Small and mid-sized mines working narrow veins still drill many headings with hand-held machines, because ordinary rigs don't fit. They need a narrow wheeled underground drill rig with one boom, driven and operated by one person. It drills the blast round, and also single holes into the roof and square into the side walls. It travels between headings away from the mains, through mud, grit and dripping water. The mines' own fitters service it underground.

It must take the drill steel already in stock: 3,965 mm rods, R38 at the shank and R32 at the 45 mm bit. It connects to the mine's 690 V supply and 1 inch water line. Anyone at the controls, alongside or behind must be able to stop it.

The maker is a heavy steel fabricator with a machine shop. Its largest mill takes work 1.2 m long, and tooling made only for this rig may cost €50,000 in all.

| Target | Limit |
|---|---|
| Volume | 60 a year |
| Works cost | €300,000 |
| Travelling width, height, length | 1.65 m, 2.3 m, 11.5 m |
| Mass | 12 t |
| Turning radius, outer wheel track | 5 m |
| Ramp, climbing and parked | 1 in 7 |
| Speed on the level | at least 8 km/h |
| Step under one wheel, all wheels still on the ground | 120 mm |
| Narrowest heading to set up in | 2.5 m |
| Face reached from one set-up | 4 m wide, up to 4 m high |
| Hole depth, one rod | at least 3 m |
| Impact power in steady drilling | at least 13 kW |
| Electric motor power | 55 kW |
| Distance to the power outlet | 70 m |
| Overhead protection | ISO 3449 drop test |

## Design

**A carrier that bends in the middle**

Width comes first. Steered wheels on a 2.5 m wheelbase need about 39° on the inner wheel for a 5 m radius. An 836 x 220 mm tyre turned that far sweeps 0.7 m. Two of them leave 0.25 m of the allowed width for a frame. So I hinge the carrier midway between the axles and bend it ±39°. The axle centres then run at 1.25/tan 19.5° = 3.5 m, and the outer tyre edge at 4.2 m.

One 80/40 cylinder steers. Its worst end of travel gives 79 kN x 141 mm = 11 kN m, against an estimated 4 kN m to scrub an axle's tyres round. The hinge has two spherical bearings, because welded tongues never line up perfectly.

At the full 12 t, a 1 in 7 ramp asks 17 kN, plus about 5 kN of rolling resistance. Four wheel motors at 2.6 kN m give 25 kN on a 418 mm tyre radius. Their spring brakes hold 48 kN. A rigid rear axle would lift a wheel on a 120 mm step, so mine rocks ±7°, which is 144 mm across the track. A cylinder locks it when parked, and brake release pressure frees it for travelling.

A 52 kW diesel drives the wheels. A 55 kW electric motor drives the drilling pumps through 80 m of cable on a powered reel. Batteries would remove the exhaust, but I don't see them fitting the cost.

**Reaching the corners**

With a fixed boom, drawn-in length and 45° of lift, the top corners stay out of reach: the rod gets at most 1.85 m sideways. A 1 m telescope solves this. The corner 2 m out and 4 m up then takes about 34° of lift and 27° of swing, inside the ±31° swing.

The wrist has three axes: roll along the boom, turn square to it, then tilt. Cylinders and links would be cheaper for roll and turn, but can't give 360°. I buy two helical actuators with their own bearings. The rod runs 550 mm off the turn axis and passes through the tilt axis, so thrust puts no moment on the tilt cylinder. That cylinder's weakest position gives 79 kN x 124 mm = 9.8 kN m, against an estimated 6.5 kN m of feed weight.

**Holes into the side wall decide the swing**

The feed presses its nose on the rock before drilling. At full pressure that push would be 65 kN, so a reducing valve at 70 bar limits it to 22 kN. While drilling, nearly all of it passes through the rod. To the right with the telescope in, that is 3.69 m from the swing axis: 81 kN m. The swing cylinder's valve holds to 320 bar, which is 393 kN x 254 mm = 100 kN m. To the left only the rod side holds, 74 kN m. There the rod must lie on the rig's side of the turn axis. The worst load is then the nose pad's push before drilling, 22 kN x 2.81 m = 62 kN m. Both cases also hold at the ends of swing. With the telescope out neither does, so side holes are drilled with it in.

The outer boom is a 250 mm square tube with 12.5 mm wall. At its telescope pin holes the side load gives 73 kN m / 690 cm³, about 106 MPa. The pin holes' edges see some 2.5 times that, 265 MPa, under S355's yield of 355. The small bolt holes close beside them may see more. Their peak stress, and fatigue at all these holes and the welds, must be worked out before release. An open swing post would twist, so I close it into a box. Its 20 mm back then sees 81 kN m / (2 x 286 x 155 x 20 mm) = 46 MPa in shear.

Lifting everything with the telescope out takes an estimated 56 kN m. The lift cylinder gives 77 at its worst end. A roof hole adds up to 22 kN x 3.54 m = 78 kN m with the telescope in, 134 at most. With the boom level the cylinder's valve holds 393 kN x 376 mm = 148. With the telescope out the sum is 156, so roof holes too need it in.

Turn must hold 20.6 kN x 0.55 m = 11 kN m, and up to 6.5 more of feed weight when its axis lies flat. Its actuator holds 18, so little is left. Roll is tighter. The nose force asks 22 x 0.4 = 8.8 kN m, the actuator is rated 10.2, and the feed's weight can add an estimated 6.5 when its heavy end hangs on the wrong side. The sum of 15 is beyond the rating, so it rests on a holding torque that I still have to confirm. Both actuators must go up a size, to a stated holding torque clearly above these sums, which costs some lift.

**A 3.4 m stroke on a 5.1 m beam**

A direct cylinder for this stroke would be over 6.8 m long when extended. It would add about 1.7 m to the beam and take the rig past 11.5 m. I use a 1.7 m cylinder with ropes that double its travel and halve its force: 41 kN becomes 20.6 kN at the drill. The 10 mm ropes break at 88 kN, 4.3 times that.

The mill can't cut rails 5 m long. An aluminium 6063 extrusion brings its V rails, cylinder channel and cover grooves straight from the die. This is where tooling money goes, along with dies for the slide holders and pads. Stainless covers take the grit. Plastic pads run on them, and each holder can be moved in 2 mm as they wear.

**The rock drill and 55 kW**

Buying the drill is the safer choice. We make it ourselves because of the cost aim, and because the mines will want spares. The risk is development time.

The piston's net area is 452 mm², so 200 bar drives it with 9.0 kN. At 120 l/min that takes 40 kW. Rotation needs 8 and the remaining circuits 7, which leaves nothing for losses. The pump control therefore lets percussion fall to about 180 bar. I estimate 230 J at 65 Hz there, or 15 kW. A hydraulic damper behind the shank pushes forward with 1,909 mm² x 20 MPa = 38 kN, so feed thrust can't collapse it.

The housings are milled from alloy steel and held by four tie rods, so a fitter can split the drill on a bench. Piston, valve and gears are case-hardened. Bushes and piston guides are bronze.

**Sixty a year means plate**

Castings would need patterns for every large piece. I cut the frames, post and wrist from S355 plate, weld them, and bore them where alignment matters. The front side plates are 1.46 m long, too long for the mill, so each front wheel motor sits in a turned ring welded into the plate. Boom, stabilizers and cradle start as tube. Shims behind the boom and stabilizer pads take up tube tolerance and wear. Hoods and tanks are bent sheet.

The cost aim also rules out computer guidance. The operator aims by eye with hydraulic levers, and no wire runs along the boom.

**Hoses, assembly and service**

Eight hoses follow the drill round a drum that gives them a 100 mm inside bend radius; they allow 90. The combs that hold them are split, so made-up hoses go in from the side. Along the boom, one sleeve hangs in loops that open with the telescope.

Frames are welded, bored and painted first. Then come hinge and axle, wheels and jacks, power packs, reel, post, boom, wrist, feed and drill, the driver's station and canopy, and last the hoods. The lower swing pin goes in from below before the skid plate closes the belly. A stowed bar pins the frame straight for service and transport.

**Check against the brief**

- Width: met. Jack feet reach 720 mm to the right and the hose drum 762 mm to the left, 1.48 m in all.
- Height: met, 2.05 m over the feed's hoses; the lowered canopy is at 2.0 m.
- Length: met, 10.35 m.
- Mass: not yet shown. The estimate is 10.85 t, but the larger actuators, thicker jack rods and wider wheels come on top; to be added up again, then weighed.
- Turning: met, 4.2 m. The feed's nose sweeps about 6.7 m, so the driver must watch it.
- Ramp, speed and step: ramp and step met going straight, with 25 kN and 144 mm. Speed depends on the diesel: 10 km/h takes 2,540 rpm at the 78 cm³ pump and 8 km/h 2,030, before leakage, so its order must state a speed to suit. Turning sharply on the ramp could tip the rig, so it waits for the wider wheels, the earlier steering stop and the tilt test.
- Heading: met, 2.14 m over the spread feet.
- Face: reach met at the corners. The drum stands 212 mm beyond the rod, so holes along walls, floor and roof need angling outward.
- Hole depth: met, 3.37 m.
- Roof and side holes: missed in a 4 m heading. With its 3,965 mm rod the feed is 5.3 m long, so it stands upright or square across only in crossings and chambers larger than that. There they are to be tested with the larger actuators, as roll may have to hold 15 kN m against a rating of 10.2. Side drilling puts about 41 kN sideways on the front jacks, which may slip on smooth rock. Their feet need hard-metal points and their 50 mm rods must be thicker, both tested at that load: half of it, 365 mm below the barrel, bends a rod with about 610 MPa. I ask the buyer: are such places enough for these holes, or is a short second feed wanted, with coupled rods shorter than those in stock?
- Impact power: 15 kW estimated, to be tested.
- Supply, steel and outlet distance: met, with 690 V, 55 kW, a 1 inch water inlet, the stock rods and 80 m of cable.
- Mud, grit and dripping water: rail covers, sealed hinge bearings, and buttons, lamps and slip ring to IP65 or better are drawn; to be proved in a wet trial.
- Stopping: met at the controls, behind and on the right, where buttons cut the motor starter, diesel fuel and brake release. Missed on the left side, which has no button: a fourth must go there, in series with the rest.
- ISO 3449: to be tested.
- Works cost and tooling: not costed. Plate weldments, tube, few dies, our own drill and manual aiming serve them. Parts and dies must be priced against €300,000 and €50,000.

The weak spot I can't accept is stability on the move. At full steering I estimate the centre of mass only 55 to 100 mm inside the tipping line, so the rig travels with its boom centred and drawn in. A 1 in 7 side slope shifts it 143 mm per metre of its height, so a turn on the ramp could tip the rig. The wheels must stand further apart and the steering stop earlier, as far as the limits on width and turning allow; how far has to be worked out. A tilt test must confirm it.

I haven't yet put these changes into the model that follows. I won't release it without the fourth stop button, the larger actuators, the jack points and thicker jack rods, the wider wheels, the earlier steering stop, a passed tilt test, a passed ISO 3449 drop test, the boom's stress and fatigue check, the costing and the buyer's answer on roof and side holes.

design.py (build123d, millimetres) builds the pieces and their assembly, and ends with product, the parts list, where each made piece names the folder of its shop programs. Its other words: bodies: what moves as one, the first standing still; joins: how the copies of a body hold; joints: a tree, each at 0 in the pose drawn; stops: copies that meet at the end of a range; loops: pins that close a linkage; couples: gears, screws, belts and cables; cables: drawn only; order: each copy with the way it comes from, and how far; show: about six seconds of the product at work; yearly: how many are made in a year; spec: the ratings, loads, sizes and flows of such a product; drives: what moves each axis; tools: tool points with their payload; harnesses: wires and cables with their ends, holds and runs, cut to length; tolerances: datums, sizes and fits that matter, by piece. Part 1 of 7:

FILE: design.py
"""Narrow single-boom underground drill rig. Each link has X forward, Y left and Z up; the feed has X toward the bit and Z toward the drill."""

import math
from collections import defaultdict, namedtuple
from contextlib import contextmanager

from build123d import *


STEER, STEER_RANGE = 11, (-39, 39)
SWING, SWING_RANGE = -2, (-31, 31)
LIFT, LIFT_RANGE = 2.5, (-25, 45)
ROLL_RANGE = (-180, 180)
TURN, TURN_RANGE = -85, (-180, 180)
TILT, TILT_RANGE = -2.5, (-30, 50)
ROCK_RANGE = (-7, 7)
EXTENSION, JACK_OUT = 600, 320
SPREAD_STROKE, JACK_STROKE, CANOPY_STROKE, FEED_STROKE, BLOW_STROKE, VALVE_STROKE = 350, 400, 750, 1700, 55, 7

# ---- Pinned cylinders, 210 bar; closed is from pin to pin
Ram = namedtuple("Ram", "bore rod stroke closed pin base_width tip_width")
STEERING_RAM = Ram(80, 40, 360, 685, 40, 50, 50)
AXLE_RAM = Ram(80, 40, 80, 340, 40, 50, 50)
SWING_RAM = Ram(125, 63, 265, 590, 60, 70, 70)
LIFT_RAM = Ram(125, 70, 432, 932, 60, 70, 70)
TELESCOPE_RAM = Ram(80, 56, 1000, 1880, 40, 216, 166)
TILT_RAM = Ram(80, 40, 370, 665, 40, 50, 50)
EXTENSION_RAM = Ram(63, 50, 1200, 1520, 40, 117, 50)
PISTON = 50

# ---- Pins, forks and bushes
PIN_PLAY, PIN_HEAD, PIN_BOLT, BUSH_PRESS, BUSH_CLOSE, WELD_GAP, TOOLING_HOLE = 0.1, 10, 14, 0.09, 0.06, 0.3, 7
LUG_T, LUG_GAP, LUG_REACH, LUG_R = 20, 52, 100, 55
LIFT_LUG_T, LIFT_LUG_GAP, LIFT_LUG_REACH = 30, 72, 90
HINGE_PIN, HINGE_SEAT, HINGE_LUG_T, HINGE_GAP, HINGE_R, TONGUE_T, THRUST_T = 70, 85, 30, 56, 85, 50, 5
BALL_SEAT, BALL_D, BALL_W, BALL_RING_W = 105, 92, 49, 40  # spherical plain bearing GE70, ISO 12240-1
RACE_PRESS = 0.05  # P7 seats
BALL_BORES = (BALL_D + 2, BALL_SEAT - RACE_PRESS)  # shoulder, seat
BOSS_D, BOSS_BORE, BOSS_L, BOSS_GAP, BOSS_BUSH = 130, 75, 254, 256, 60
CLEAR = {4: 4.5, 5: 5.5, 6: 6.6, 8: 9, 10: 11, 12: 13.5, 16: 17.5, 20: 22}
PITCH = {3: 0.5, 4: 0.7, 5: 0.8, 6: 1, 8: 1.25, 10: 1.5, 12: 1.75, 16: 2, 20: 2.5, 32: 12.7, 38: 12.7}
FINE, PORT_DEPTH = {10: 1, 16: 1.5, 18: 1.5, 20: 1.5, 27: 2}, {10: 11, 18: 13, 20: 17, 27: 19}  # hydraulic ports
HEX_HEAD = {6: (10, 4), 8: (13, 5.3), 10: (16, 6.4), 12: (18, 7.5), 16: (24, 10), 20: (30, 12.5)}  # ISO 4017
CAP_HEAD = {3: (5.5, 2.5), 5: (8.5, 4), 6: (10, 5), 8: (13, 6), 10: (16, 8), 12: (18, 10), 16: (24, 14), 20: (30, 17)}  # ISO 4762


def grid(xs, ys):
    return [(x, y) for x in xs for y in ys]


def both(value, about=0):
    return about - value, about + value


def ring(d, count, start=0):
    return [(d / 2 * math.cos(a), d / 2 * math.sin(a)) for a in (math.radians(start + 360 * k / count) for k in range(count))]


def shifted(points, x, y):
    return [(p[0] + x, p[1] + y, *p[2:]) for p in points]


def mirrored(half):
    """A whole outline from its half at positive x."""
    return [*half, *((-p[0], *p[1:]) for p in reversed(half) if p[0])]


# ---- Wheels
TYRE_D, TYRE_W, RIM_D, TRACK, AXLE_Z, TREAD_LUGS = 836, 220, 381, 1180, 520, 22
WHEEL_BOLTS, HUB_FACE, RIM_DISC = ring(275, 8), 200, 12
MOTOR_BOLTS, MOTOR_SPIGOT, MOTOR_SEAT, MOTOR_RING, MOTOR_FLANGE = grid(both(135), (-70, 0, 70)), 170, 170.1, 184, 25
HAND_HOLE, AXLE_HATCHES, AXLE_HATCH_BOLTS = (60, 85), both(190), grid(both(74), both(70))  # half sizes

# ---- Front frame, from the floor under the front axle
HINGE_X, FRAME_HALF, SIDE_T, FLOOR_T, FLOOR_HALF = -1250, 420, 40, 30, 445
INNER_HALF = FRAME_HALF - SIDE_T
FRAME_LOW, FRAME_HIGH, FRAME_NOSE, FRAME_TAIL = 410, 720, 500, -960
DECK = FRAME_HIGH + FLOOR_T
HINGE_FORKS, REAR_NOSE = (FRAME_LOW, 600), -300
HINGE_SHELF, HINGE_RIBS, HINGE_RIB_T, TONGUE_ROOT = 220, both(115), 25, 155  # behind the rear hinge wall
BAR_Y, BAR_Z, BAR_L, BAR_T, BAR_PIN, BAR_STOWED = 370, 480, 430, 20, 24, (-705, 600)  # frame lock, ISO 10570: the steering's 15 kN m put 41 kN in it
BAR_LUG_T, BAR_GAP, LINCH_Z, BAR_REACH = 15, BAR_T + 2, 56, (FRAME_TAIL - SIDE_T - HINGE_X - REAR_NOSE - BAR_L) / 2
STEERING_BASE, STEERING_TIP = (-550, -250, 563), (-200, -280, 563)
SKID_T, SKID_R, SKID_LINE, SKID_BOLTS = 10, 16, [(-900, 375), (540, 375), (660, 445)], grid((-800, -200, 400), both(330))
CROSS_H, CROSS_W, CROSS_WALL, CROSS_HALF, CROSS_Z, COLLAR_T = 250, 100, 8, 540, 595, 40
ARM_H, ARM_W, ARM_WALL, ARM_L, ARM_PIN = 220, 80, 10, 970, 35
ARM_PAD, ARM_PAD_T, ARM_SHIM_T, ARM_PAD_PEGS, SPREAD_PORT = (150, 40), 5, 1.5, both(25), 465
MOUTH_PAD, HEEL_PAD = CROSS_HALF - 90, ARM_PAD[0] / 2 + 5 - ARM_L
JACK_X, JACK_Y, JACK_PAD, JACK_LOW, JACK_HIGH, JACK_PLATE_T, FOOT_H = FRAME_NOSE + CROSS_W, 1000, 70, 365, 880, 20, 44
JACK_BOLTS, SPREAD_BOLTS = grid(both(45), both(145, CROSS_Z)), grid((0,), both(45))

# ---- Tower, station and canopy
TOWER_HALF, TOWER_TOP, TOWER_BACK, TOWER_T, TOWER_OUT, TOWER_SIDE_T = 150, 1620, -330, 30, 135, 25
CROSS_WALLS = (STEERING_BASE[0] + LUG_REACH, FRAME_NOSE - 110)
CONSOLE_HALF, CONSOLE_LOW, CONSOLE_TOP, CONSOLE_T = 400, 950, 1520, 10
VALVE_BANKS, VALVE_BOLTS, VALVE_SECTIONS, VALVE_PITCH = [(-265, 1340), (265, 1340), (-265, 1080), (265, 1080)], grid(both(95), both(55)), 5, 32
BRAKE_VALVE, FLUSHING_VALVE, PARK_BUTTON, REDUCING_VALVE, UNIT_BOLTS = (0, 1060), (-40, 1210), (-30, 1350), (300, 1210), grid(both(62), (0,))
PEDALS, STEP, SHIELD_X = grid((-640,), both(85)), (-660, 430), -434  # tramming, brake
STATION_BOX, GAUGES, SHELF_LAMP = (-410, -270), (-410, 30), (-400, 440)
LAMP_BOLTS = grid((0,), both(42))
POSTS, POST_BOLTS, POST_H, ROOF_BOLTS = grid((-915,), both(335)), grid(both(65), both(65)), 1020, grid(both(55), both(55))
ROOF_Z, ROOF_T, ROOF_R, ROOF_X, ROOF_BEAM_T = 2092, 8, 13, (-1450, -250), 25
ROOF_LINE = mirrored([(-570, -70), (-500, ROOF_T / 2)])
SEAT, SEAT_H, SEAT_BOLTS = (-1090, 0), 270, grid(both(90), both(160))  # 1,070 mm from the cushion to the lowered roof, ISO 3411
HATCH_BOLTS = grid(both(95), (0,))
JACK_HOSES, HOSE_SLOT, WALL_HOLE = grid((455,), both(320)), (-320, 208), (-200, 660)
LOOM_HOLE, LOOM_Z, FRONT_LOOM, SHELF_LOOMS = 40, 563, (-488, -60), [(-378, -125), (-390, 300)]
GUARD, GUARD_BOLTS, GUARD_H, GUARD_BORE, BUNDLE_D = (210, -322), grid(both(85), (0,)), 720, 114, 105

# ---- Rear frame, from the floor under the centre hinge
REAR_AXLE, REAR_HIGH, REAR_DECK_T, REAR_JACK, ARCH = -1250, 1030, 20, -1875, 230
REAR_DECK = REAR_HIGH + REAR_DECK_T
AXLE_BOX, AXLE_END, AXLE_T, SADDLE_Z = 110, 122, 20, 770
LOCK_BASE, LOCK_TIP = ((REAR_AXLE + 175, LUG_REACH - INNER_HALF, z) for z in (950, AXLE_Z - AXLE_BOX + AXLE_T + SIDE_T + LUG_REACH))
ROCK_STOP = AXLE_Z + Vector(0, FRAME_HALF, AXLE_END).rotate(Axis.X, ROCK_RANGE[1]).Z
HOOD_FRONT, HOOD_BACK, HOOD_HALF, HOOD_TOP, HOOD_BEVEL, HOOD_T, BULKHEAD_T = -680, -2850, 690, 1620, 100, 4, 12
HOOD_L, BEND_R = (HOOD_FRONT - HOOD_BACK) / 2 - 2, 6
HOOD_LINE = mirrored([(-HOOD_HALF + HOOD_T / 2, REAR_DECK + 10), (-HOOD_HALF + HOOD_T / 2, HOOD_TOP - HOOD_BEVEL), (-HOOD_HALF + HOOD_BEVEL, HOOD_TOP - HOOD_T / 2)])
HOOD_BOLTS, DOOR_Z, DOOR_BOLTS = grid((-450, 0, 450), (REAR_DECK + 32,)), 1300, grid((-450, 0, 450), both(180))
FILLER_HATCH, FILLER_HATCH_BOLTS, NUT_STRIP_T, SWITCH_HOLE = (-215, 450), grid(both(120), both(108)), 8, (-293, -45)
NOSE_LINE, NOSE_BOLTS = [(REAR_NOSE - SIDE_T, FRAME_HIGH), (HOOD_FRONT + 60, REAR_HIGH)], grid(both(FRAME_HALF - SIDE_T / 2), both(140))
HANDRAIL_Y, HANDRAIL, HANDRAIL_TUBE = -555, mirrored([(-420, 0, -8), (-420, 0, 90)]), (18, 0, 45)  # diameter, wall (none: rod), bend radius
GREASER, WATER_VALVE, SIDE_STOP, HORN, PANEL_BOLTS = (-605, 1265), (-510, 1140), (-520, 950), (-500, 1470), grid((-640, -380), (1360, 1510))
REAR_LAMP, REEL_STOP, FRAME_EARTH, WATER_ENTRY = (-630, 1540), (-560, 1400), (-540, 1110), (-310, 1220)
REVERSING_LAMP, REEL_VALVE, EXTINGUISHER, EXTINGUISHER_BOLTS = (-400, 1550), (380, 1480), (580, 1290), grid(both(95), both(120))
BEACON, HORN_LOOM = (0, 1610), (-300, HORN[1])
TANK_Y, TANK_W, TANK_H, TANK_T, TANK_BASE_T, TANK_BEVEL, TANK_MOUTH, TANK_RING_T = 490, 340, 470, 4, 6, 45, (0, -40), 12
TANK_LINE = mirrored([((TANK_T - TANK_W) / 2, 0), ((TANK_T - TANK_W) / 2, TANK_H - TANK_BEVEL), (TANK_BEVEL - TANK_W / 2, TANK_H - TANK_T / 2)])
OIL_TANK, FUEL_TANK = (-1380, 1300), (-2580, 440)  # middle, length
SUCTION, SUCTION_D, SUCTION_BOLTS, SUCTION_T = (460, 180), 76, grid(both(53.2), both(30.95)), 20  # SAE 3 inch flange, ISO 6162-1
TANK_DRAIN, LEVEL_GLASS, OIL_SWITCH, BAFFLE_X, CLEANING_HOLE, CLEANING_BOLTS = (-580, 24), (160, 365), (590, 270), 230, (-400, 0), ring(205, 6)
E_MOTOR, E_MOTOR_BOLTS, E_MOTOR_H = (-1470, 0), grid(both(155.5), both(178)), 225  # IEC 225M, B35
PUMP_Z = REAR_DECK + E_MOTOR_H
PUMP_BOLTS, PUMP_SPIGOT, E_MOTOR_FLANGE, E_MOTOR_SHAFT = ring(400, 8, 22.5), 350, 22, 140  # its flange FF400 and shaft end, IEC 60072-1
DIESEL, EXHAUST, DIESEL_BOLTS, TRAM_PUMP_BOLTS = (-2420, 0), (-2770, -235), grid(both(200), both(255)), grid(both(90), (0,))
COOLER, COMPRESSOR, BOOSTER, AUXILIARY_VALVE, AUX_BOLTS = (-2195, 490), (-2300, -490), (-2650, -490), (-790, -150), grid(both(85), both(135))
FLOW_DIVIDER, FLOAT_VALVE, ENGINE_EARTH, REVERSE_PORT = (-1720, 200), (-515, -40), (-2330, 760), (-68, 0, 165)
DIVIDER_PORTS, SWITCH_H = grid((30,), range(-78, 79, 52)), 50
AIR_COOLER_Z, AIR_COOLER_T, AIR_COOLER_BOLTS, REEL_HOSES = 1270, 40, grid(both(282), both(180)), (270, 1530)
PUMP_ENDS, PUMP_WINDOW = (320, 470, 570), (150, 125)  # piston pump and the two gear pumps, from the bell housing; half sizes
PUMP_GUARD_T, PUMP_GUARD_HALF, PUMP_GUARD_BOLTS = 3, 150, grid(both(110), both(205))
PUMP_GUARD_LINE = mirrored([(-225, PUMP_GUARD_T / 2), (-175, PUMP_GUARD_T / 2), (-120, 265)])
BATTERIES, BATTERY_BOLTS, BATTERY_H, POLE_Y = [(-1830, -490), (-2020, -490)], grid((0,), both(158)), 195, 105
CABINET_X, CABINET_L, CABINET_BACK, CABINET_FACE, CABINET_H, CABINET_T = -1230, 800, -349, -650, 470, 6
CABINET_LINE = [(CABINET_FACE, CABINET_T / 2), (CABINET_BACK, CABINET_T / 2), (CABINET_BACK, CABINET_H), (CABINET_FACE, CABINET_H)]
CABINET_BOLTS, CABINET_DOOR_BOLTS = grid(both(340), (-580, -540)), grid(range(-380, 381, 190), both(134))
CABINET_DOOR, CABINET_MOUTH, CABINET_DOOR_Z, CABINET_DOOR_T, DOOR_STUD = (394, 147), (366, 121), DOOR_Z - REAR_DECK, 4, (-300, 80)  # half sizes
GASKET_T, SPACER_T = 2.2, 1.6
BREAKER, STARTER, CHARGER, SAFETY_RELAY, BOARD, GEAR_BOLTS = (-290, 200), (-110, 200), (40, 200), (122, 200), (265, 230), grid((0,), both(92))
HANDLE, HANDLE_BOLTS = (BREAKER[0], BREAKER[1] - CABINET_DOOR_Z), [(-28, -28), (28, 28)]
EARTH_BAR, MOTOR_ENTRY, LOOM_ENTRIES, MAINS_ENTRY, BULKHEAD_ENTRY = (-260, 410), (-110, 400), grid(both(45, BOARD[0]), (100,)), (-590, 400), (-640, 1200)
POWER_GLAND, LOOM_GLAND, REAR_LOOM, REEL_LEAD = 40, 20, (-830, -250), -200
BRIDGE_H, BRIDGE_T = 33, 6
BOARD_W, BOARD_H, BOARD_T, STANDOFF, BOARD_BOLTS = 190, 100, 1.6, 12, grid(both(89), both(44))
TAIL_X, REEL_X, REEL_Z, REEL_D, REEL_CORE, REEL_HALF, REEL_SHAFT, REEL_SHAFT_HALF = -3620, -3255, 1230, 760, 406.4, 300, 60, 510
REEL_WALL, REEL_TUBE, REEL_SHAFT_WALL, REEL_TUBE_HALF, CABLE_ENTRY, CABLE_ANCHOR = 6, 70, 10, 330, REEL_LEAD + 40, 140
FAIRLEAD_Z, FAIRLEAD_BOLTS = 985, grid(both(140), both(22))
PILLOW_H, PILLOW_BOLTS, REEL_UNIT_Y, REEL_UNIT_H, REEL_UNIT_BOLTS = 70, grid(both(92), (0,)), 570, 110, grid(both(115), both(35))

SWING_X, SWING_FORKS, BOOM_Z, LIFT_X = 150, (DECK, 1480), 1300, 150
POST_BACK, POST_HEEL, POST_FRONT, POST_WEB_T, POST_BACK_T = -55, -15, 160, 40, 20
POST_FLOORS, POST_FLOOR_T, POST_BOX = (881, 1150), 30, (SWING_FORKS[0] + 122, SWING_FORKS[1] - 30)
SWING_BASE, SWING_TIP, ANCHOR_T, ANCHOR_H = (-500, 320, 845), (75, BOSS_GAP / 2 + HINGE_LUG_T + LIFT_LUG_REACH, 845), 40, 175
OUTER, INNER, BOOM_WALL, OUTER_X, INNER_X, ROOT_T = 250, 200, 12.5, (150, 1950), (260, 2150), 20
SADDLE_T = 30
LIFT_BASE, LIFT_TIP = (220, 0, 930), (1150, 0, -OUTER / 2 - SADDLE_T - LIFT_LUG_REACH)
POST_WEB_X = LIFT_BASE[0] - LIFT_LUG_REACH - POST_WEB_T
TELESCOPE_X, BOOM_PAD, BOOM_PAD_T, BOOM_SHIM_T, BOOM_PAD_PEGS = 200, (150, 130), 10, 2, both(40)
HOSE_EYES, HEAD_EYE, EYE_REACH = (700, 1400), 2128, 110
HOSE_EYE, HOSE_EYE_ROD = [(-EYE_REACH, -66, 0), (66, -66, 0), (66, 66, 0), (-EYE_REACH, 66, 0)], (16, 0, 56)

# ---- Wrist
ROLL_X, ROLL_D, ROLL_L, ROLL_FLANGE, ROLL_BOLTS, FLANGE_T = 2180, 203, 630, 285, ring(248, 12, 15), 30
TURN_X, TURN_D, TURN_L, TURN_FOOT, TURN_TOP, TURN_BOLTS, SHELF_T, TILT_BASE_T = 810, 200, 600, 20, 215, ring(212, 12, 15), 40, 25
TURN_FOOT_BOLTS, SHELF_HALF, SHELF_REACH = [p for p in ROLL_BOLTS if abs(p[1]) < TURN_D / 2], 130, TURN_X - ROLL_L - FLANGE_T
TURN_LOW = TURN_TOP - TURN_L  # a 170 mm piston needs 240 mm of stroke for this torque, so the barrel runs on below its valve
TURN_VALVE_Z, TURN_VALVE_T, TURN_VALVE_BOLTS = -100, 45, grid(both(22), both(40))
PILOT_D, PILOT_L, PILOT_PLAY, FLANGE_DOWEL, SHELF_DOWEL = 80, 10, 0.06, (0, 78), (-124, 0)  # each wrist flange has a pilot and a 20 mm dowel
TILT_Z, FEED_Y, TILT_AXLE, TILT_SEAT, TILT_BOSS_D, TILT_BOSS_BORE, TILT_BOSS_L, TILT_COLLAR = 400, 275, 100, 115, 160, 105, 200, 12
TILT_TIP, TILT_BASE, TILT_CAP_BOLTS = (-225, 205, -210), (-950, -70, -210), ring(56, 3)

# ---- Feed
BEAM_X, BEAM_H, BEAM_HALF, RAIL_TIP, RAIL_Z = (-2690, 2450), 152, 56, 80, (26, 126)
BEAM_BOLTS, END_T = grid(both(62), RAIL_Z), 25
COVER_T, COVER_LINE = 1, [(-24, -15), (-19, -20), (1, 0), (-19, 20), (-24, 15)]  # from the rail's tip
HOLDER_L, HOLDER_HALF, HOLDER_OUT, HOLDER_BOLT, HOLDER_BOLTS = 220, 34, 132, 118, (-85, 0, 85)
TAKE_UP_HOLE, WASHER_T, PACKER = 16.5, 2.5, 25  # the wide holes let each holder be set in by 2 mm as its pad wears
SLIDE_Z, SLIDE_T, SLIDE_HALF, SHOE_HALF = RAIL_Z[1] + HOLDER_HALF + PACKER, 15, 135, 128
SLIDE_TOP, CRADLE_TOP = SLIDE_Z + SLIDE_T, RAIL_Z[0] - HOLDER_HALF
CRADLE_X, CRADLE_W, CRADLE_H, CRADLE_WALL, CRADLE_T, CRADLE_HOLDERS = (-1230, 510), 140, 120, 8, 12, (-1115, 395)
CRADLE_Z, CRADLE_STRIP = CRADLE_TOP - CRADLE_T - CRADLE_H / 2, -325
EXTENSION_X, ANCHOR_BOLTS = -900, grid(both(82), both(45))
GUIDE_X, CARRIAGE_X, CARRIAGE_HOLDERS, DRUM_X = 400, (-2415, -1670), (-2300, -1785), -2550
FENDER, FENDER_BOLTS = (-2105, 10 - SLIDE_HALF), grid((-5, 65), (0,))
GUIDE_POST, GUIDE_SEAT, GUIDE_BORE, GUIDE_L = 30, 60, 48, 50
BARREL_Z, BARREL_D, SHOE_BOLTS = 125, 63, grid(both(SHOE_HALF - 14), both(15))
SHEAVE_Y, SHEAVE_D, SHEAVE_H, SHEAVE_AXLE, SHEAVE_SEAT = {GUIDE_X: 7, DRUM_X: -7}, 180, 22, 50, 72  # 18 rope diameters, on a bearing NA4910
ROPE_D, ROPE_Z, ROPE_EYE, ROPE_ANCHORS = 10, SLIDE_Z - 11.5, 45, {1: -1760, -1: -1860}  # compacted rope that breaks at 88 kN, 4.3 times its peak
ROPE_END = SHEAVE_Y[GUIDE_X] + SHEAVE_D / 2
BUFFER_BOLTS, NOSE_PAD_Z, NOSE_POST_L = grid(both(20), (136,)), 58, 80
DRUM_Y, DRUM_D, DRUM_H, DRUM_FOOT, DRUM_BOLTS, LOCK_BAR_BOLTS = -45, 220, 250, 14, ring(100, 4, 20), ring(44, 2, 55)
HOSE_D, HOSE_LEVELS = 20, [27 + 28 * k for k in range(8)]  # compact two-braid hose DN12, 275 bar, least bend radius 90: the drum gives it 100, five diameters
BRACKET_Z, BRACKETS = 76, {-470: 180, -765: 100}  # middle: length
BRACKET_BOLTS, COMB_Y, UNION_Y, FEED_PORT = both(15), -200, -166, BEAM_X[0] + 60
COMB_T, COMB_W, COMB_BAR, FERRULE_D, FERRULE_L = 12, 35, 22, 25, 54

# ---- Rock drill: Z along the rod from the gear housing's back, Y up
ROD_Z, DRILL_X = SLIDE_TOP + 75, -1990
DRILL_SOLE = SLIDE_TOP - ROD_Z
BODY_L, BODY_HALF, REAR_COVER_L, GEAR_HOUSING_L, FRONT_COVER_L, NECK_HALF, HEAD_L, HEAD_FLANGE = 230, 70, 85, 95, 130, 60, 165, 35
DRILL_BACK = -BODY_L - REAR_COVER_L
MODULE, GEAR_TEETH, PINION_TEETH, GEAR_FACE, BACKLASH = 3, 30, 22, (GEAR_HOUSING_L - 40, GEAR_HOUSING_L - 0.5), 0.2
PINION_Y = MODULE * (GEAR_TEETH + PINION_TEETH) / 2
RIDGE_TOP, PINION_ROOM, NEEDLE_BORE, NEEDLE_D, NEEDLE_L = PINION_Y + 48, MODULE * (PINION_TEETH + 2) + 4, 35, 45, 20  # needle bearing NK 35/20
GEAR_JOURNAL, JOURNAL_ROOM, NEEDLE_SEAT = 70, 38, NEEDLE_D - 0.02  # N6 seat
TIE_RODS, TIE_ROD_L, DRILL_FEET = grid(both(52), both(36)), 460, grid(both(86), (-262, 20, 75))
HEAD_BOLTS, ROTATION_BOLTS = ring(108, 4, 45), shifted(ring(104, 4), 0, PINION_Y)  # four M10 at 43 kN hold 1340 N m by friction; the motor stalls at 720
ROTATION_W, ROTATION_FLANGE, ROTATION_MOTOR_L, ROTATION_SPIGOT, ROTATION_TOP = 103, 85, 126, (75, 5), PINION_Y + 66
HOSE_Z, ACCUMULATOR_Z, SEAL_Z, WATER_Z, WEEP_Z, DRILL_DOWELS = -210, -138, (69, 110), 93, 54, [(58, 18), (-58, -18)]
DOWEL_D, DOWEL_SLIP, DOWEL_DEPTH, DOWEL_ZONE = 6, 6.03, 12, 0.03  # ISO 8734 m6: pressed into one piece, sliding in the other; reamed in one jig
DOWEL_FACES = {"Drill rear cover": [(-BODY_L, -1)], "Percussion body": [(-BODY_L, 1), (0, -1)], "Gear housing": [(0, 1), (GEAR_HOUSING_L, -1)], "Drill front cover": [(0, 1)]}
PISTON_BORE, PISTON_ROD, PISTON_TAIL, TAIL_FLOOR, ROOT_R = 44, 40, 32, DRILL_BACK + 11, 1.5
FRONT_GUIDE, REAR_GUIDE, FRONT_CHAMBER = (54, 55, 15), (50, 40, 7), 11  # a guide's seat, length and cushion pocket
SPOOL_Y, SPOOL_HEAD, SPOOL_LAND, SPOOL_Z, SPOOL_SEAT, SPOOL_GROOVE, KEEL, KEEL_SOLE = -46, 28, 22, -184, (-200, -166), 17, 28, -73
GALLERIES, GALLERY_D, PILOT_HOLES, WAIST_DRAIN = grid(both(-SPOOL_Y), (0,)), 18, (-78, -102), -110  # galleries: return, pressure
COLLAR_D, COLLAR_L, THRUST_RING_T, OIL_GROOVE, SHANK_FLOAT, HEAD_SPIGOT = 72, 15, 8, (5, 1.5), 18, 3
DAMPER_D, DAMPER_TAIL, DAMPER_L, DAMPER_HEAD, DAMPER_STROKE, DAMPER_SEALS, DAMPER_GROOVE = 80, 63, 42, 16, 4, (8, 35), 4.2
DAMPER_SEAL_H, LEAD_IN = 5.5, 1  # grooves to ISO 7425-1; a seal or bearing enters its bore over a cone of 30 degrees
CUP_D, CUP_FLOOR = 86, 10
CUP_L = THRUST_RING_T + COLLAR_L + SHANK_FLOAT + CUP_FLOOR
CUP_Z = FRONT_COVER_L + HEAD_SPIGOT - CUP_L
SEAL_L, MIST_Z, DRIVE_BAR, CHUCK_HEX, CHUCK_RELIEF = 7, 13, 22, 50, (43.5, 41)
TWIN_H, TWIN_PORTS = 54, both(14)  # pressure and return each come in two hoses
ELBOW_H, ELBOW_WAY = 46, Vector(0, -1, 0).rotate(Axis.X, -25)  # the water and mist elbows' ferrules point back and out
SPLINES = (8, 36, 42, 7)  # ISO 14: count, minor, major, width
CHUCK_Z = GEAR_FACE[0] - 30, GEAR_FACE[1] + 30
SHANK_Z, ROD_L = (62, 570), 3965  # a 13 ft rod fills this feed

S355, S235, ALLOY, CASE = "structural steel S355", "mild steel S235", "alloy steel 42CrMo4", "case-hardening steel 16MnCr5"
STAINLESS, BRONZE, ALUMINIUM, ACETAL = "stainless steel 304", "phosphor bronze", "aluminium 6063-T6", "acetal (POM)"
RED, GREY, DARK, BLACK, YELLOW = "#e2301c paint", "#4a4a4f paint", "#38393c paint", "#1a1a1c paint", "#e0a81e paint"
X, Y, Z = Vector(1, 0, 0), Vector(0, 1, 0), Vector(0, 0, 1)
CUT = Mode.SUBTRACT


# ================================================================ features

def plane(x=0, y=0, z=0, up=Z, ahead=None):
    return Plane((x, y, z), ahead or (Y if abs(up.X) > 0.999 else X), up)


def outline(*corners):
    """A flat shape through corners (x, y) or (x, y, radius)."""
    with BuildSketch() as sketch:
        with BuildLine():
            Polyline([c[:2] for c in corners], close=True)
        make_face()
        for x, y, radius in (c for c in corners if len(c) == 3):
            fillet(sketch.vertices().sort_by_distance((x, y, 0))[0], radius)
    return sketch.face()


def slab(t, *corners, on=Plane.XY, mode=Mode.ADD):
    extrude(on * outline(*corners), t, dir=on.z_dir, mode=mode)


def block(xs, ys, zs, r=0, on=Plane.XY, mode=Mode.ADD):
    corners = [(xs[0], ys[0]), (xs[1], ys[0]), (xs[1], ys[1]), (xs[0], ys[1])]
    slab(zs[1] - zs[0], *((*c, r) if r else c for c in corners), on=on.offset(zs[0]), mode=mode)


def spin(*corners, on=Plane.XY, mode=Mode.ADD):
    """Revolves corners (radius, z) about the plane's normal."""
    revolve(on * (Plane.XZ * outline(*corners)), Axis(on.origin, on.z_dir), mode=mode)


def rounds(d, zs, points=((0, 0),), on=Plane.XY, mode=Mode.ADD):
    with Locations(on), Locations([(x, y, sum(zs) / 2) for x, y in points]):
        Cylinder(d / 2, abs(zs[1] - zs[0]), mode=mode)


def holes(d, points=((0, 0),), zs=(-3000, 3000), on=Plane.XY):
    rounds(d, zs, points, on, CUT)


def hexagon(flats, zs, on=Plane.XY, mode=Mode.ADD):
    slab(zs[1] - zs[0], *ring(flats / math.cos(math.pi / 6), 6), on=on.offset(zs[0]), mode=mode)


def box_tube(w, h, wall, zs):
    block(both(w / 2), both(h / 2), zs, 2 * wall)
    block(both(w / 2 - wall), both(h / 2 - wall), zs, wall, mode=CUT)


def strip(line, t, r):
    with BuildSketch() as sketch:
        with BuildLine():
            FilletPolyline(line, radius=r + t / 2)
        trace(line_width=t)
    return sketch.sketch


def fold(line, t, r, xs):
    """Sheet bent along X; line is its middle in Y and Z, r the inside radius."""
    extrude(Plane.YZ.offset(xs[0]) * strip(line, t, r), xs[1] - xs[0], dir=X)


def pipe(line, d, wall, r):
    with BuildLine() as path:
        FilletPolyline(line, radius=r)
    with BuildSketch(Plane(path.line @ 0, z_dir=path.line % 0)) as section:
        Circle(d / 2)
        if wall:
            Circle(d / 2 - wall, mode=CUT)
    sweep(section.sketch, path.line)


def teeth(count, zs):
    """Involute spur teeth, 20 degrees."""
    pitch, alpha = MODULE * count / 2, math.radians(20)
    base, root, tip = pitch * math.cos(alpha), pitch - 1.25 * MODULE, pitch + MODULE

    def flank(r, tooth, side):
        roll = math.acos(min(1, base / r))
        half = (math.pi * MODULE / 2 - BACKLASH) / (2 * pitch) + math.tan(alpha) - alpha - math.tan(roll) + roll
        return Vector(r, 0).rotate(Axis.Z, 360 * tooth / count + side * math.degrees(half))

    radii = [max(base, root) + (tip - max(base, root)) * k / 4 for k in range(5)]
    with BuildSketch(Plane.XY.offset(zs[0]), mode=Mode.PRIVATE) as sketch:
        with BuildLine():
            for tooth in range(count):
                for side in (-1, 1):
                    Spline([flank(r, tooth, side) for r in radii])
                    Line(flank(root, tooth, side), flank(radii[0], tooth, side))
                RadiusArc(flank(tip, tooth, -1), flank(tip, tooth, 1), -tip)
                RadiusArc(flank(root, tooth, 1), flank(root, tooth + 1, -1), -root)
        make_face()
    extrude(sketch.sketch, zs[1] - zs[0], dir=Z)


def pin_bolts(d):
    return grid(both(d / 2 + PIN_BOLT), (0,))


def pin_seat(d, x=0, y=0, on=Plane.XY):
    """The bore for a pin, and the two M8 holes that lock its head."""
    holes(d, [(x, y)], on=on)
    holes(8, shifted(pin_bolts(d), x, y), on=on)


def lug(r, reach, t, half=None):
    """A round-nosed plate whose root lies reach behind its pin."""
    slab(t, (-reach, -(half or r)), (0, -r), (0, r), (-reach, half or r))
    rounds(2 * r, (0, t))


def threads(d, points, zs, on=Plane.XY, male=False, fine=False):
    return [{"male": male, "d": d, "pitch": (FINE if fine else PITCH)[d], "from": on.from_local_coords((x, y, zs[0])), "to": on.from_local_coords((x, y, zs[1]))}
            for x, y in points]


def stem(d, length):
    return threads(d, [(0, 0)], (0, -length), male=True, fine=True)


def ports(rows):
    for mouth, thread, drills in rows:
        holes(thread, zs=(-PORT_DEPTH[thread], 1), on=mouth)
        for d, depth in drills:
            spin((0, 0), (d / 2, 0), (d / 2, -depth), (0, -depth - 0.3 * d), on=mouth, mode=CUT)


def port_threads(rows):
    return [t for mouth, thread, _ in rows for t in threads(thread, [(0, 0)], (0, -PORT_DEPTH[thread]), mouth, fine=True)]


def o_ring(bore, cord):
    with BuildPart() as part:
        Torus((bore + cord) / 2, cord / 2)
    return part.part


PIECES = {}


def named(make):
    return make.__name__[5:].replace("_", " ").capitalize()


def made(material, finish, **more):
    def listed(make):
        PIECES[named(make)] = {"folder": make.__name__[5:], "material": material, "finish": finish, **more}
        return make
    return listed


def bought(name, finish, kg, material="steel", **more):
    def listed(make):
        PIECES[named(make)] = {"bought": name, "finish": finish, "material": material, "grams": round(1000 * kg), **more}
        return make
    return listed


# ================================================================ bolts, pins, bushes and lugs

def make_bolt(d, length):
    flats, height = HEX_HEAD[d]
    with BuildPart() as bolt:
        hexagon(flats, (0, height))
        rounds(d, (-length, 0))
    return bolt.part


def make_screw(d, length):
    head, key = CAP_HEAD[d]
    with BuildPart() as screw:
        rounds(head, (0, d))
        rounds(d, (-length, 0))
        hexagon(key, (0.45 * d, d), mode=CUT)
    return screw.part


def make_dowel(d, length):
    with BuildPart() as dowel:
        rounds(d, (0, length))
        chamfer(dowel.edges().filter_by(GeomType.CIRCLE), 1)
    return dowel.part


def flanged_pin(d, length):
    r, head = (d - PIN_PLAY) / 2, d / 2 + PIN_BOLT + 10
    with BuildPart() as pin:
        spin((0, -PIN_HEAD), (head - 1, -PIN_HEAD), (head, 1 - PIN_HEAD), (head, 0), (r, 0), (r, length - 3), (r - 1.5, length), (0, length))
        holes(CLEAR[8], pin_bolts(d))
    return pin.part


def bush(bore, seat, length, flange=0, locked=False):
    """Its bore is wider by what pressing takes back. locked: with a hole for the tip of a set screw."""
    r, outer = (bore + BUSH_CLOSE) / 2, (seat + BUSH_PRESS) / 2
    back = [(r, 1 - THRUST_T), (r + 1, -THRUST_T), (flange / 2, -THRUST_T), (flange / 2, 0), (outer, 0)] if flange else [(r, 0.5), (r + 0.5, 0), (outer, 0)]
    with BuildPart() as part:
        spin(*back, (outer, length - 1.5), (outer - 0.5, length), (r + 0.5, length), (r, length - 0.5))
        if locked:
            holes(5.8, [(0, length / 2)], (0, seat), Plane.YZ)
    return part.part


@bought("set screw with dog point ISO 4028 M8 x 12", "blackened steel", 0.003, threads=threads(8, [(0, 0)], (0, -8), male=True))
def make_bush_screw_thread_lock():
    with BuildPart() as part:
        rounds(8, (-8, 0))
        rounds(5.5, (-12, 0))
        hexagon(4, (-4, 0), mode=CUT)
    return part.part


@made(ALLOY, "steel")
def make_cylinder_pin():
    return flanged_pin(40, LUG_GAP + 2 * LUG_T + 3)


@made(ALLOY, "steel")
def make_lift_pin():
    return flanged_pin(LIFT_RAM.pin, LIFT_LUG_GAP + 2 * LIFT_LUG_T + 3)


PIN_GREASEWAY = [(plane(0, -10, -PIN_HEAD, -Z), 10, [(9, PIN_HEAD + HINGE_LUG_T + HINGE_GAP / 2 + 5)])]


@made(ALLOY, "steel", threads=port_threads(PIN_GREASEWAY))
def make_hinge_pin():
    with BuildPart() as pin:
        add(flanged_pin(HINGE_PIN, HINGE_GAP + 2 * HINGE_LUG_T - 1))
        ports(PIN_GREASEWAY)
        holes(4.5, [(0, HINGE_LUG_T + HINGE_GAP / 2)], (10, HINGE_PIN), Plane.XZ)
    return pin.part


@made(ALLOY, "steel")
def make_pivot_pin():
    return flanged_pin(HINGE_PIN, BOSS_GAP + 2 * HINGE_LUG_T + 3)


@made(ALLOY, "steel")
def make_telescope_base_pin():
    return flanged_pin(TELESCOPE_RAM.pin, OUTER + 3)


@made(ALLOY, "steel")
def make_telescope_tip_pin():
    return flanged_pin(TELESCOPE_RAM.pin, INNER + 3)


@made(ALLOY, "steel")
def make_cradle_pin():
    return flanged_pin(EXTENSION_RAM.pin, CRADLE_W + 3)


@made(BRONZE, "bronze")
def make_hinge_bush():
    return bush(HINGE_PIN, HINGE_SEAT, TONGUE_T, 120)


@made(BRONZE, "bronze")
def make_pivot_bush():
    return bush(HINGE_PIN, HINGE_SEAT, BOSS_BUSH)


@bought("grease nipple DIN 71412 A M10 x 1", "zinc steel", 0.006, threads=stem(10, 6))
def make_grease_nipple():
    with BuildPart() as part:
        spin((0, -6), (5, -6), (5, 3), (2.4, 4), (2.4, 6), (3.25, 7.5), (2, 10), (0, 10))
        hexagon(11, (0, 3))
    return part.part


def boss_greaseway(d):
    return [(plane(0, -d / 2, 120, -Y), 10, [(9, 34)])]


def boss(d, length, bore, seat, depth):
    """A length of hollow bar with a bush seat in each end."""
    r, s = d / 2, seat / 2
    with BuildPart() as part:
        spin((s + 1, 0), (r - 1, 0), (r, 1), (r, length - 1), (r - 1, length), (s + 1, length), (s, length - 1), (s, length - depth),
             (bore / 2, length - depth), (bore / 2, depth), (s, depth), (s, 1))
        ports(boss_greaseway(d))
    return part.part


@made(S355, RED, threads=port_threads(boss_greaseway(BOSS_D)))
def make_pivot_boss():
    return boss(BOSS_D, BOSS_L, BOSS_BORE, HINGE_SEAT, BOSS_BUSH)


@made(S355, RED)
def make_cylinder_lug():
    with BuildPart() as part:
        lug(LUG_R, LUG_REACH, LUG_T)
        pin_seat(40)
    return part.part


@made(S355, RED)
def make_lift_lug():
    with BuildPart() as part:
        lug(70, LIFT_LUG_REACH, LIFT_LUG_T)
        pin_seat(LIFT_RAM.pin)
    return part.part


@made(S355, GREY)
def make_hinge_lug():
    with BuildPart() as part:
        lug(HINGE_R, FRAME_TAIL - SIDE_T - HINGE_X, HINGE_LUG_T, 110)
        pin_seat(HINGE_PIN)
    return part.part


@made(S355, GREY)
def make_hinge_tongue():
    with BuildPart() as part:
        lug(100, -REAR_NOSE, TONGUE_T, TONGUE_ROOT)
        holes(TOOLING_HOLE, grid((-100, -180), both(45)))
        holes(BALL_BORES[0])
        holes(BALL_BORES[1], zs=((TONGUE_T - BALL_RING_W) / 2, TONGUE_T))
    return part.part


HINGE_BEARING = "sealed spherical plain bearing GE70 ES-2RS, steel on steel, 315 kN dynamic, 1560 kN static"


@bought(HINGE_BEARING, "steel", 0.7)
def make_hinge_bearing_outer():
    with BuildPart() as part:
        rounds(BALL_SEAT, both(BALL_RING_W / 2))
        Sphere(BALL_D / 2 + 0.05, mode=CUT)
    return part.part


@bought(HINGE_BEARING, "steel", 0.85)
def make_hinge_bearing_inner():
    with BuildPart() as part:
        Sphere(BALL_D / 2)
        rounds(BALL_SEAT, both(BALL_W / 2), mode=Mode.INTERSECT)
        holes(HINGE_PIN)
    return part.part


@made(S355, "zinc steel")
def make_hinge_spacer():
    with BuildPart() as part:
        rounds(86, (0, (HINGE_GAP - BALL_W) / 2 - 0.1))
        holes(HINGE_PIN + 0.5)
    return part.part


# ================================================================ pinned cylinders

def ram_name(ram):
    return f"hydraulic cylinder {ram.bore}/{ram.rod} x {ram.stroke}, 210 bar, with counterbalance valve that holds to 320 bar"


def ram_barrel(ram, valve=True):
    r, start, mouth = ram.bore / 2 + 8, ram.pin + 22, ram.closed - ram.pin - 22
    with BuildPart() as barrel:
        spin((0, start), (r - 6, start), (r, start + 6), (r, mouth - 45), (r + 3, mouth - 42), (r + 3, mouth - 5), (r - 2, mouth), (0, mouth))
        rounds(2 * ram.pin, both(ram.base_width / 2), on=Plane.YZ)
        block(both(24), both(0.7 * ram.pin), (0, start))
        if valve:
            block(both(30), (r - 8, r + 45), (start + 30, start + 130), 4)
            rounds(14, (start + 130, mouth - 70), [(0, r + 12)])
            block(both(14), (r - 4, r + 24), (mouth - 80, mouth - 52), 3)
        holes(ram.pin, on=Plane.YZ)
        holes(ram.bore, zs=(start + 20, start + 20 + PISTON + ram.stroke))
        holes(ram.rod + 0.1, zs=(start + 20, mouth))
    return barrel.part


def ram_rod(ram):
    floor = ram.pin + 42 - ram.closed
    with BuildPart() as rod:
        rounds(ram.rod, (floor, 0))
        rounds(ram.bore - 0.1, (floor, floor + PISTON))
        rounds(2 * ram.pin, both(ram.tip_width / 2 + 0.5), on=Plane.YZ)
        holes(ram.pin, on=Plane.YZ)
    return rod.part


@bought(ram_name(STEERING_RAM), RED, 17)
def make_steering_barrel():
    return ram_barrel(STEERING_RAM)


@bought(ram_name(STEERING_RAM), "chrome", 8)
def make_steering_rod():
    return ram_rod(STEERING_RAM)


@bought(ram_name(AXLE_RAM) + ", and a direct port to each chamber", RED, 10)
def make_axle_lock_barrel():
    return ram_barrel(AXLE_RAM)


@bought(ram_name(AXLE_RAM) + ", and a direct port to each chamber", "chrome", 5)
def make_axle_lock_rod():
    return ram_rod(AXLE_RAM)


@bought(ram_name(SWING_RAM), RED, 32)
def make_swing_barrel():
    return ram_barrel(SWING_RAM)


@bought(ram_name(SWING_RAM), "chrome", 18)
def make_swing_rod():
    return ram_rod(SWING_RAM)


@bought(ram_name(LIFT_RAM), RED, 45)
def make_lift_barrel():
    return ram_barrel(LIFT_RAM)


@bought(ram_name(LIFT_RAM), "chrome", 30)
def make_lift_rod():
    return ram_rod(LIFT_RAM)


@bought(ram_name(TELESCOPE_RAM), RED, 42)
def make_telescope_barrel():
    return ram_barrel(TELESCOPE_RAM, valve=False)


@bought(ram_name(TELESCOPE_RAM), "chrome", 40)
def make_telescope_rod():
    return ram_rod(TELESCOPE_RAM)


@bought(ram_name(TILT_RAM), RED, 16)
def make_tilt_barrel():
    return ram_barrel(TILT_RAM)


@bought(ram_name(TILT_RAM), "chrome", 8)
def make_tilt_rod():
    return ram_rod(TILT_RAM)


@bought(ram_name(EXTENSION_RAM), RED, 23)
def make_extension_barrel():
    return ram_barrel(EXTENSION_RAM, valve=False)


@bought(ram_name(EXTENSION_RAM), "chrome", 23)
def make_extension_rod():
    return ram_rod(EXTENSION_RAM)


# ================================================================ wheels

WHEEL_MOTOR = "radial piston hydraulic wheel motor 780 cm3, 350 bar, with taper roller bearings and spring brake 5000 N m"


@bought(WHEEL_MOTOR, DARK, 72)
def make_wheel_motor_case():
    with BuildPart() as part:
        rounds(MOTOR_SPIGOT, (-150, 0))
        block(both(160), both(95), (0, MOTOR_FLANGE), 20)
        spin((0, MOTOR_FLANGE), (90, MOTOR_FLANGE), (108, 50), (108, 120), (85, 150), (85, HUB_FACE - 27), (0, HUB_FACE - 27))
        holes(90.1, zs=(-60, HUB_FACE))
        holes(160.2, zs=(59.9, 110.1))
        holes(CLEAR[16], MOTOR_BOLTS)
    return part.part


@bought(WHEEL_MOTOR, "steel", 33, threads=threads(20, WHEEL_BOLTS, (HUB_FACE, HUB_FACE - 25)))
def make_wheel_motor_hub():
    with BuildPart() as part:
        rounds(90, (-58, HUB_FACE))
        rounds(160, (60, 110))
        rounds(320, (HUB_FACE - 25, HUB_FACE))
        spin((0, HUB_FACE), (110, HUB_FACE), (110, HUB_FACE + 16), (70, HUB_FACE + 40), (0, HUB_FACE + 40))
        holes(20, WHEEL_BOLTS)
    return part.part


@bought("steel wheel 6.5-15, 8 holes on PCD 275", RED, 27)
def make_rim():
    with BuildPart() as part:
        r, disc = RIM_D / 2, FRAME_HALF + HUB_FACE - TRACK / 2
        spin((r - 7, -92), (r + 30, -92), (r + 30, -83), (r, -83), (r, 83), (r + 30, 83), (r + 30, 92), (r - 7, 92),
             (r - 7, disc + RIM_DISC), (110.5, disc + RIM_DISC), (110.5, disc), (r - 7, disc))
        holes(CLEAR[20], WHEEL_BOLTS)
    return part.part


@bought("mining tyre 8.25-15, foam filled", "#5c5a55 rubber", 95, "rubber NR")
def make_tyre():
    with BuildPart() as part:
        r, bead, half = TYRE_D / 2, RIM_D / 2, TYRE_W / 2
        spin((bead, -83), (bead + 32, -83), (bead + 75, -half, 60), (r, -half + 4, 28), (r, half - 4, 28), (bead + 75, half, 60), (bead + 32, 83), (bead, 83))
        for side in (-1, 1):
            with PolarLocations(r, TREAD_LUGS, side * 90 / TREAD_LUGS), Locations((0, 0, side * 72)):
                Box(44, 34, 125, rotation=(side * 18, 0, 0), mode=CUT)
    return part.part


# ================================================================ front frame and stabilizers

def hand_hole(y):
    """Under a wheel motor's ports."""
    block(both(HAND_HOLE[0]), both(HAND_HOLE[1], y), (0, FLOOR_T), 35, mode=CUT)


@made(S355, GREY)
def make_front_belly():
    with BuildPart() as part:
        block((FRAME_TAIL - SIDE_T - 15, FRAME_NOSE), both(FLOOR_HALF), (0, FLOOR_T), 15)
        holes(16, SKID_BOLTS)
        holes(150, [(SWING_X, 0)])
        for y in both(TOWER_OUT + 15 + HAND_HOLE[1]):
            hand_hole(y)
    return part.part


@made(S355, GREY)
def make_front_side():
    with BuildPart() as part:
        block((FRAME_TAIL, FRAME_NOSE), (FRAME_LOW, FRAME_HIGH), (0, SIDE_T))
        holes(MOTOR_RING + WELD_GAP, [(0, AXLE_Z)])
        holes(16, shifted(MOTOR_BOLTS, 0, AXLE_Z))
    return part.part


@made(S355, GREY)
def make_motor_ring():  # the seat that carries the wheel's load, welded into a side plate too long for the mill
    with BuildPart() as part:
        spin((MOTOR_SEAT / 2 + 1, 0), (MOTOR_RING / 2, 0), (MOTOR_RING / 2, SIDE_T), (MOTOR_SEAT / 2, SIDE_T), (MOTOR_SEAT / 2, 1))
    return part.part


@made(S355, GREY)
def make_front_cross_wall():
    with BuildPart() as part:
        block(both(INNER_HALF), (FRAME_LOW, FRAME_HIGH), (0, SIDE_T))
        holes(150, [(240, CROSS_Z)])
        holes(70, [WALL_HOLE])
    return part.part


@made(S355, GREY)
def make_front_hinge_wall():
    with BuildPart() as part:
        block(both(FRAME_HALF), (FRAME_LOW, FRAME_HIGH), (0, SIDE_T))
        block((-385, -120), both(65, STEERING_BASE[2]), (0, SIDE_T), 25, mode=CUT)
        holes(LOOM_HOLE, [(0, LOOM_Z)])
        holes(150, [(240, CROSS_Z)])
    return part.part


@made(S355, GREY)
def make_front_deck():
    with BuildPart() as part:
        slab(FLOOR_T, (FRAME_NOSE, -FLOOR_HALF), (FRAME_NOSE, FLOOR_HALF), (FRAME_TAIL - 50, FLOOR_HALF, 60), (HINGE_X - 150, 110, 100),
             (HINGE_X - 150, -110, 100), (FRAME_TAIL - 50, -FLOOR_HALF, 60))
        holes(150, [(HINGE_X, 0), STEERING_BASE[:2], (SWING_X, 0)])
        holes(GUARD_BORE + 2, [GUARD])
        holes(48, JACK_HOSES)
        block((TOWER_BACK - 8, 8 - TOWER_T), both(TOWER_OUT + WELD_GAP / 2), (0, FLOOR_T), 6, mode=CUT)
        for y in both(HOSE_SLOT[1]):
            block(both(80, HOSE_SLOT[0]), both(55, y), (0, FLOOR_T), 45, mode=CUT)
        holes(LOOM_HOLE, [FRONT_LOOM, *PEDALS])
        holes(6, [(x, y + offset) for x, y in PEDALS for offset, _ in UNIT_BOLTS], (FLOOR_T - 18, FLOOR_T))
        holes(16, [p for post in POSTS for p in shifted(POST_BOLTS, *post)])
        holes(10, shifted(SEAT_BOLTS, *SEAT) + shifted(HATCH_BOLTS, *STEERING_BASE[:2]) + shifted(GUARD_BOLTS, *GUARD))
    return part.part


@made(S235, GREY)
def make_deck_hatch():
    with BuildPart() as part:
        block(both(115), both(90), (0, 5), 20)
        holes(CLEAR[10], HATCH_BOLTS)
    return part.part

@made(S235, RED)
def make_skid_plate():
    with BuildPart() as part:
        fold(SKID_LINE, SKID_T, SKID_R, both(FLOOR_HALF - 15))
        holes(CLEAR[16], [(y, x) for x, y in SKID_BOLTS])
        holes(60, [(0, SWING_X)])  # a grease gun reaches the lower swing pin
    return part.part


@made(S355, GREY)
def make_cross_tube():
    with BuildPart() as part:
        box_tube(CROSS_W, CROSS_H, CROSS_WALL, both(CROSS_HALF))
        holes(8, grid((0,), (MOUTH_PAD + z for z in ARM_PAD_PEGS)), on=Plane.XZ)
        holes(36, [(0, -SPREAD_PORT)], (0, -CROSS_H), Plane.XZ)
    return part.part


@made(S355, GREY)
def make_cross_cap():
    with BuildPart() as part:
        block(both(CROSS_W / 2 - 4), both(CROSS_H / 2 - 4), (0, 10), 14)
        holes(CLEAR[12], SPREAD_BOLTS)
    return part.part


@made(S355, RED)
def make_cross_collar():
    with BuildPart() as part:
        top = CROSS_H / 2
        slab(COLLAR_T, *mirrored([(CROSS_W + 22, top + 45, 20), (CROSS_W + 22, -50), (CROSS_W, -50), (CROSS_W, top, 16)]))
    return part.part


@made(S355, GREY)
def make_cross_guard():
    with BuildPart() as part:
        block(both(CROSS_HALF - COLLAR_T - 8), (-155, CROSS_H / 2), (0, 8), 8)
    return part.part


@made(S355, RED)
def make_stabilizer_arm():
    with BuildPart() as part:
        box_tube(ARM_W, ARM_H, ARM_WALL, (-ARM_L, 0))
        holes(20, [(0, -ARM_PIN)], on=Plane.YZ)
        holes(8, grid((0,), (HEEL_PAD + z for z in ARM_PAD_PEGS)), on=Plane.XZ)
    return part.part


def pad(size, t, pegs, peg):
    with BuildPart() as part:
        block(both(size[0] / 2), both(size[1] / 2), (0, t), 8)
        holes(peg + 0.2, grid(pegs, (0,)))
    return part.part


@made(ACETAL, "white plastic")
def make_arm_pad():
    return pad(ARM_PAD, ARM_PAD_T, ARM_PAD_PEGS, 8)


@made(STAINLESS, "stainless steel")
def make_arm_shim():
    """Drawn for tubes at their nominal size; 0.5 to 3 thick are chosen on assembly, and as the pads wear."""
    return pad(ARM_PAD, ARM_SHIM_T, ARM_PAD_PEGS, 8)


@made(S355, RED)
def make_jack_plate():
    with BuildPart() as part:
        block(both(105), (JACK_LOW + 45, JACK_HIGH - 70), (0, JACK_PLATE_T), 25)
        holes(CLEAR[20], JACK_BOLTS)
    return part.part


SPREAD_RAM = f"hydraulic cylinder 40/25 x {SPREAD_STROKE}, 210 bar, base flange, with load holding valve"
SPREAD_REACH = CROSS_HALF + JACK_Y - JACK_PAD - JACK_PLATE_T - ARM_PIN


@bought(SPREAD_RAM, BLACK, 7, threads=threads(12, SPREAD_BOLTS, (0, 25)))
def make_spread_barrel():
    with BuildPart() as part:
        block(both(28), both(60), (0, 25), 12)
        rounds(52, (0, SPREAD_STROKE + 170))
        holes(12, SPREAD_BOLTS)
        holes(40, zs=(40, 40 + PISTON + SPREAD_STROKE))
        holes(25.1, zs=(40, SPREAD_REACH))
    return part.part


@bought(SPREAD_RAM, "chrome", 5)
def make_spread_rod():
    with BuildPart() as part:
        rounds(25, (40 + SPREAD_STROKE, SPREAD_REACH))
        rounds(39.9, (40 + SPREAD_STROKE, 40 + SPREAD_STROKE + PISTON))
        rounds(44, both(ARM_W / 2 - ARM_WALL - 0.5), [(0, SPREAD_REACH)], Plane.YZ)
        holes(20.05, [(0, SPREAD_REACH)], on=Plane.YZ)
    return part.part


JACK_RAM = f"hydraulic jack cylinder 90/50 x {JACK_STROKE}, 210 bar, side pad, with load holding valve"
JACK_FACE = plane(0, -JACK_PAD, 0, -Y)


@bought(JACK_RAM, RED, 34, threads=threads(20, JACK_BOLTS, (0, -32), JACK_FACE))
def make_jack_barrel():
    with BuildPart() as part:
        spin((0, JACK_LOW), (64, JACK_LOW), (68, JACK_LOW + 4), (68, JACK_LOW + 48), (60, JACK_LOW + 56), (60, JACK_HIGH, 8), (0, JACK_HIGH))
        block(both(65), (-JACK_PAD, -25), (JACK_LOW + 58, JACK_HIGH - 15), 6)
        block(both(24), (-165, -40), (JACK_HIGH - 62, JACK_HIGH - 28), 6)
        rounds(24, (JACK_HIGH, JACK_HIGH + 16), grid((0,), both(32)))
        holes(20, JACK_BOLTS, (0, -32), JACK_FACE)
        holes(90, zs=(JACK_LOW + 45, JACK_LOW + 45 + PISTON + JACK_STROKE))
        holes(50.1, zs=(0, JACK_LOW + 45))
    return part.part


@bought(JACK_RAM, "chrome", 9, threads=threads(16, [(0, 0)], (FOOT_H - 10, FOOT_H + 25)))
def make_jack_rod():
    with BuildPart() as part:
        piston = JACK_LOW + 45 + JACK_STROKE - JACK_OUT
        rounds(50, (FOOT_H - 10, piston))
        rounds(89.9, (piston, piston + PISTON))
        holes(16, zs=(0, FOOT_H + 25))
    return part.part


@made(S355, RED)
def make_jack_foot():
    with BuildPart() as part:
        spin((18, 0), (66, 0), (70, 4), (70, 22), (36, FOOT_H), (25.2, FOOT_H), (25.2, FOOT_H - 10), (CLEAR[16] / 2, FOOT_H - 10), (CLEAR[16] / 2, 20), (18, 20))
    return part.part


# ================================================================ tower, station and canopy

@made(S355, RED)
def make_tower_face():
    with BuildPart() as part:
        block(both(TOWER_HALF), (DECK, TOWER_TOP), (0, TOWER_T))
    return part.part


@made(S355, RED)
def make_tower_side():
    """It runs on through the deck as a web of the frame, and leads the boom's moment into belly and cross walls."""
    back, front = CROSS_WALLS[0] + SIDE_T, CROSS_WALLS[1]
    with BuildPart() as part:
        slab(TOWER_SIDE_T, (-TOWER_T, FRAME_HIGH), (-TOWER_T, TOWER_TOP), (-130, TOWER_TOP, 40), (TOWER_BACK, CONSOLE_TOP + 30), (TOWER_BACK, FRAME_HIGH),
             (back, FRAME_HIGH), (back, FRAME_LOW), (front, FRAME_LOW), (front, FRAME_HIGH))
        for x in (TOWER_BACK - 20, 20 - TOWER_T):
            holes(40, [(x, FRAME_HIGH)])
        holes(140, [(0, AXLE_Z + 55)])
    return part.part


@made(S355, RED)
def make_swing_lug():
    with BuildPart() as part:
        lug(HINGE_R, SWING_X, HINGE_LUG_T, 105)
        pin_seat(HINGE_PIN)
    return part.part


@made(S355, GREY)
def make_swing_anchor():
    with BuildPart() as part:
        slab(ANCHOR_T, *mirrored([(95, 0), (80, ANCHOR_H, 10)]))
    return part.part


@made(S355, GREY)
def make_anchor_gusset():
    with BuildPart() as part:
        slab(25, (0, 0), (0, ANCHOR_H - 10), (-20, ANCHOR_H - 10), (-95, 25), (-95, 0))
    return part.part


@made(S355, RED)
def make_console_wall():
    with BuildPart() as part:
        block(both(CONSOLE_HALF), (CONSOLE_LOW, CONSOLE_TOP), (0, CONSOLE_T))
        holes(10, [p for bank in VALVE_BANKS for p in shifted(VALVE_BOLTS, *bank)])
        holes(6, [p for unit in (BRAKE_VALVE, FLUSHING_VALVE, PARK_BUTTON, REDUCING_VALVE) for p in shifted(UNIT_BOLTS, *unit)])
    return part.part


@made(S235, RED)
def make_hose_shield():  # between the hoses and the driver's legs
    with BuildPart() as part:
        slab(4, (-CONSOLE_HALF, DECK), (220, DECK), (220, CONSOLE_LOW + 25, 20), (-CONSOLE_HALF, CONSOLE_LOW + 25, 20))
        holes(36, [(POSTS[0][1], DECK + 170)])
    return part.part


@made(S355, GREY)
def make_step():
    with BuildPart() as part:
        slab(12, *mirrored([(140, 0), (140, -170, 40)]))
        for x in range(-100, 101, 40):
            block(both(8, x), (-140, -50), (0, 12), 7, mode=CUT)
    return part.part
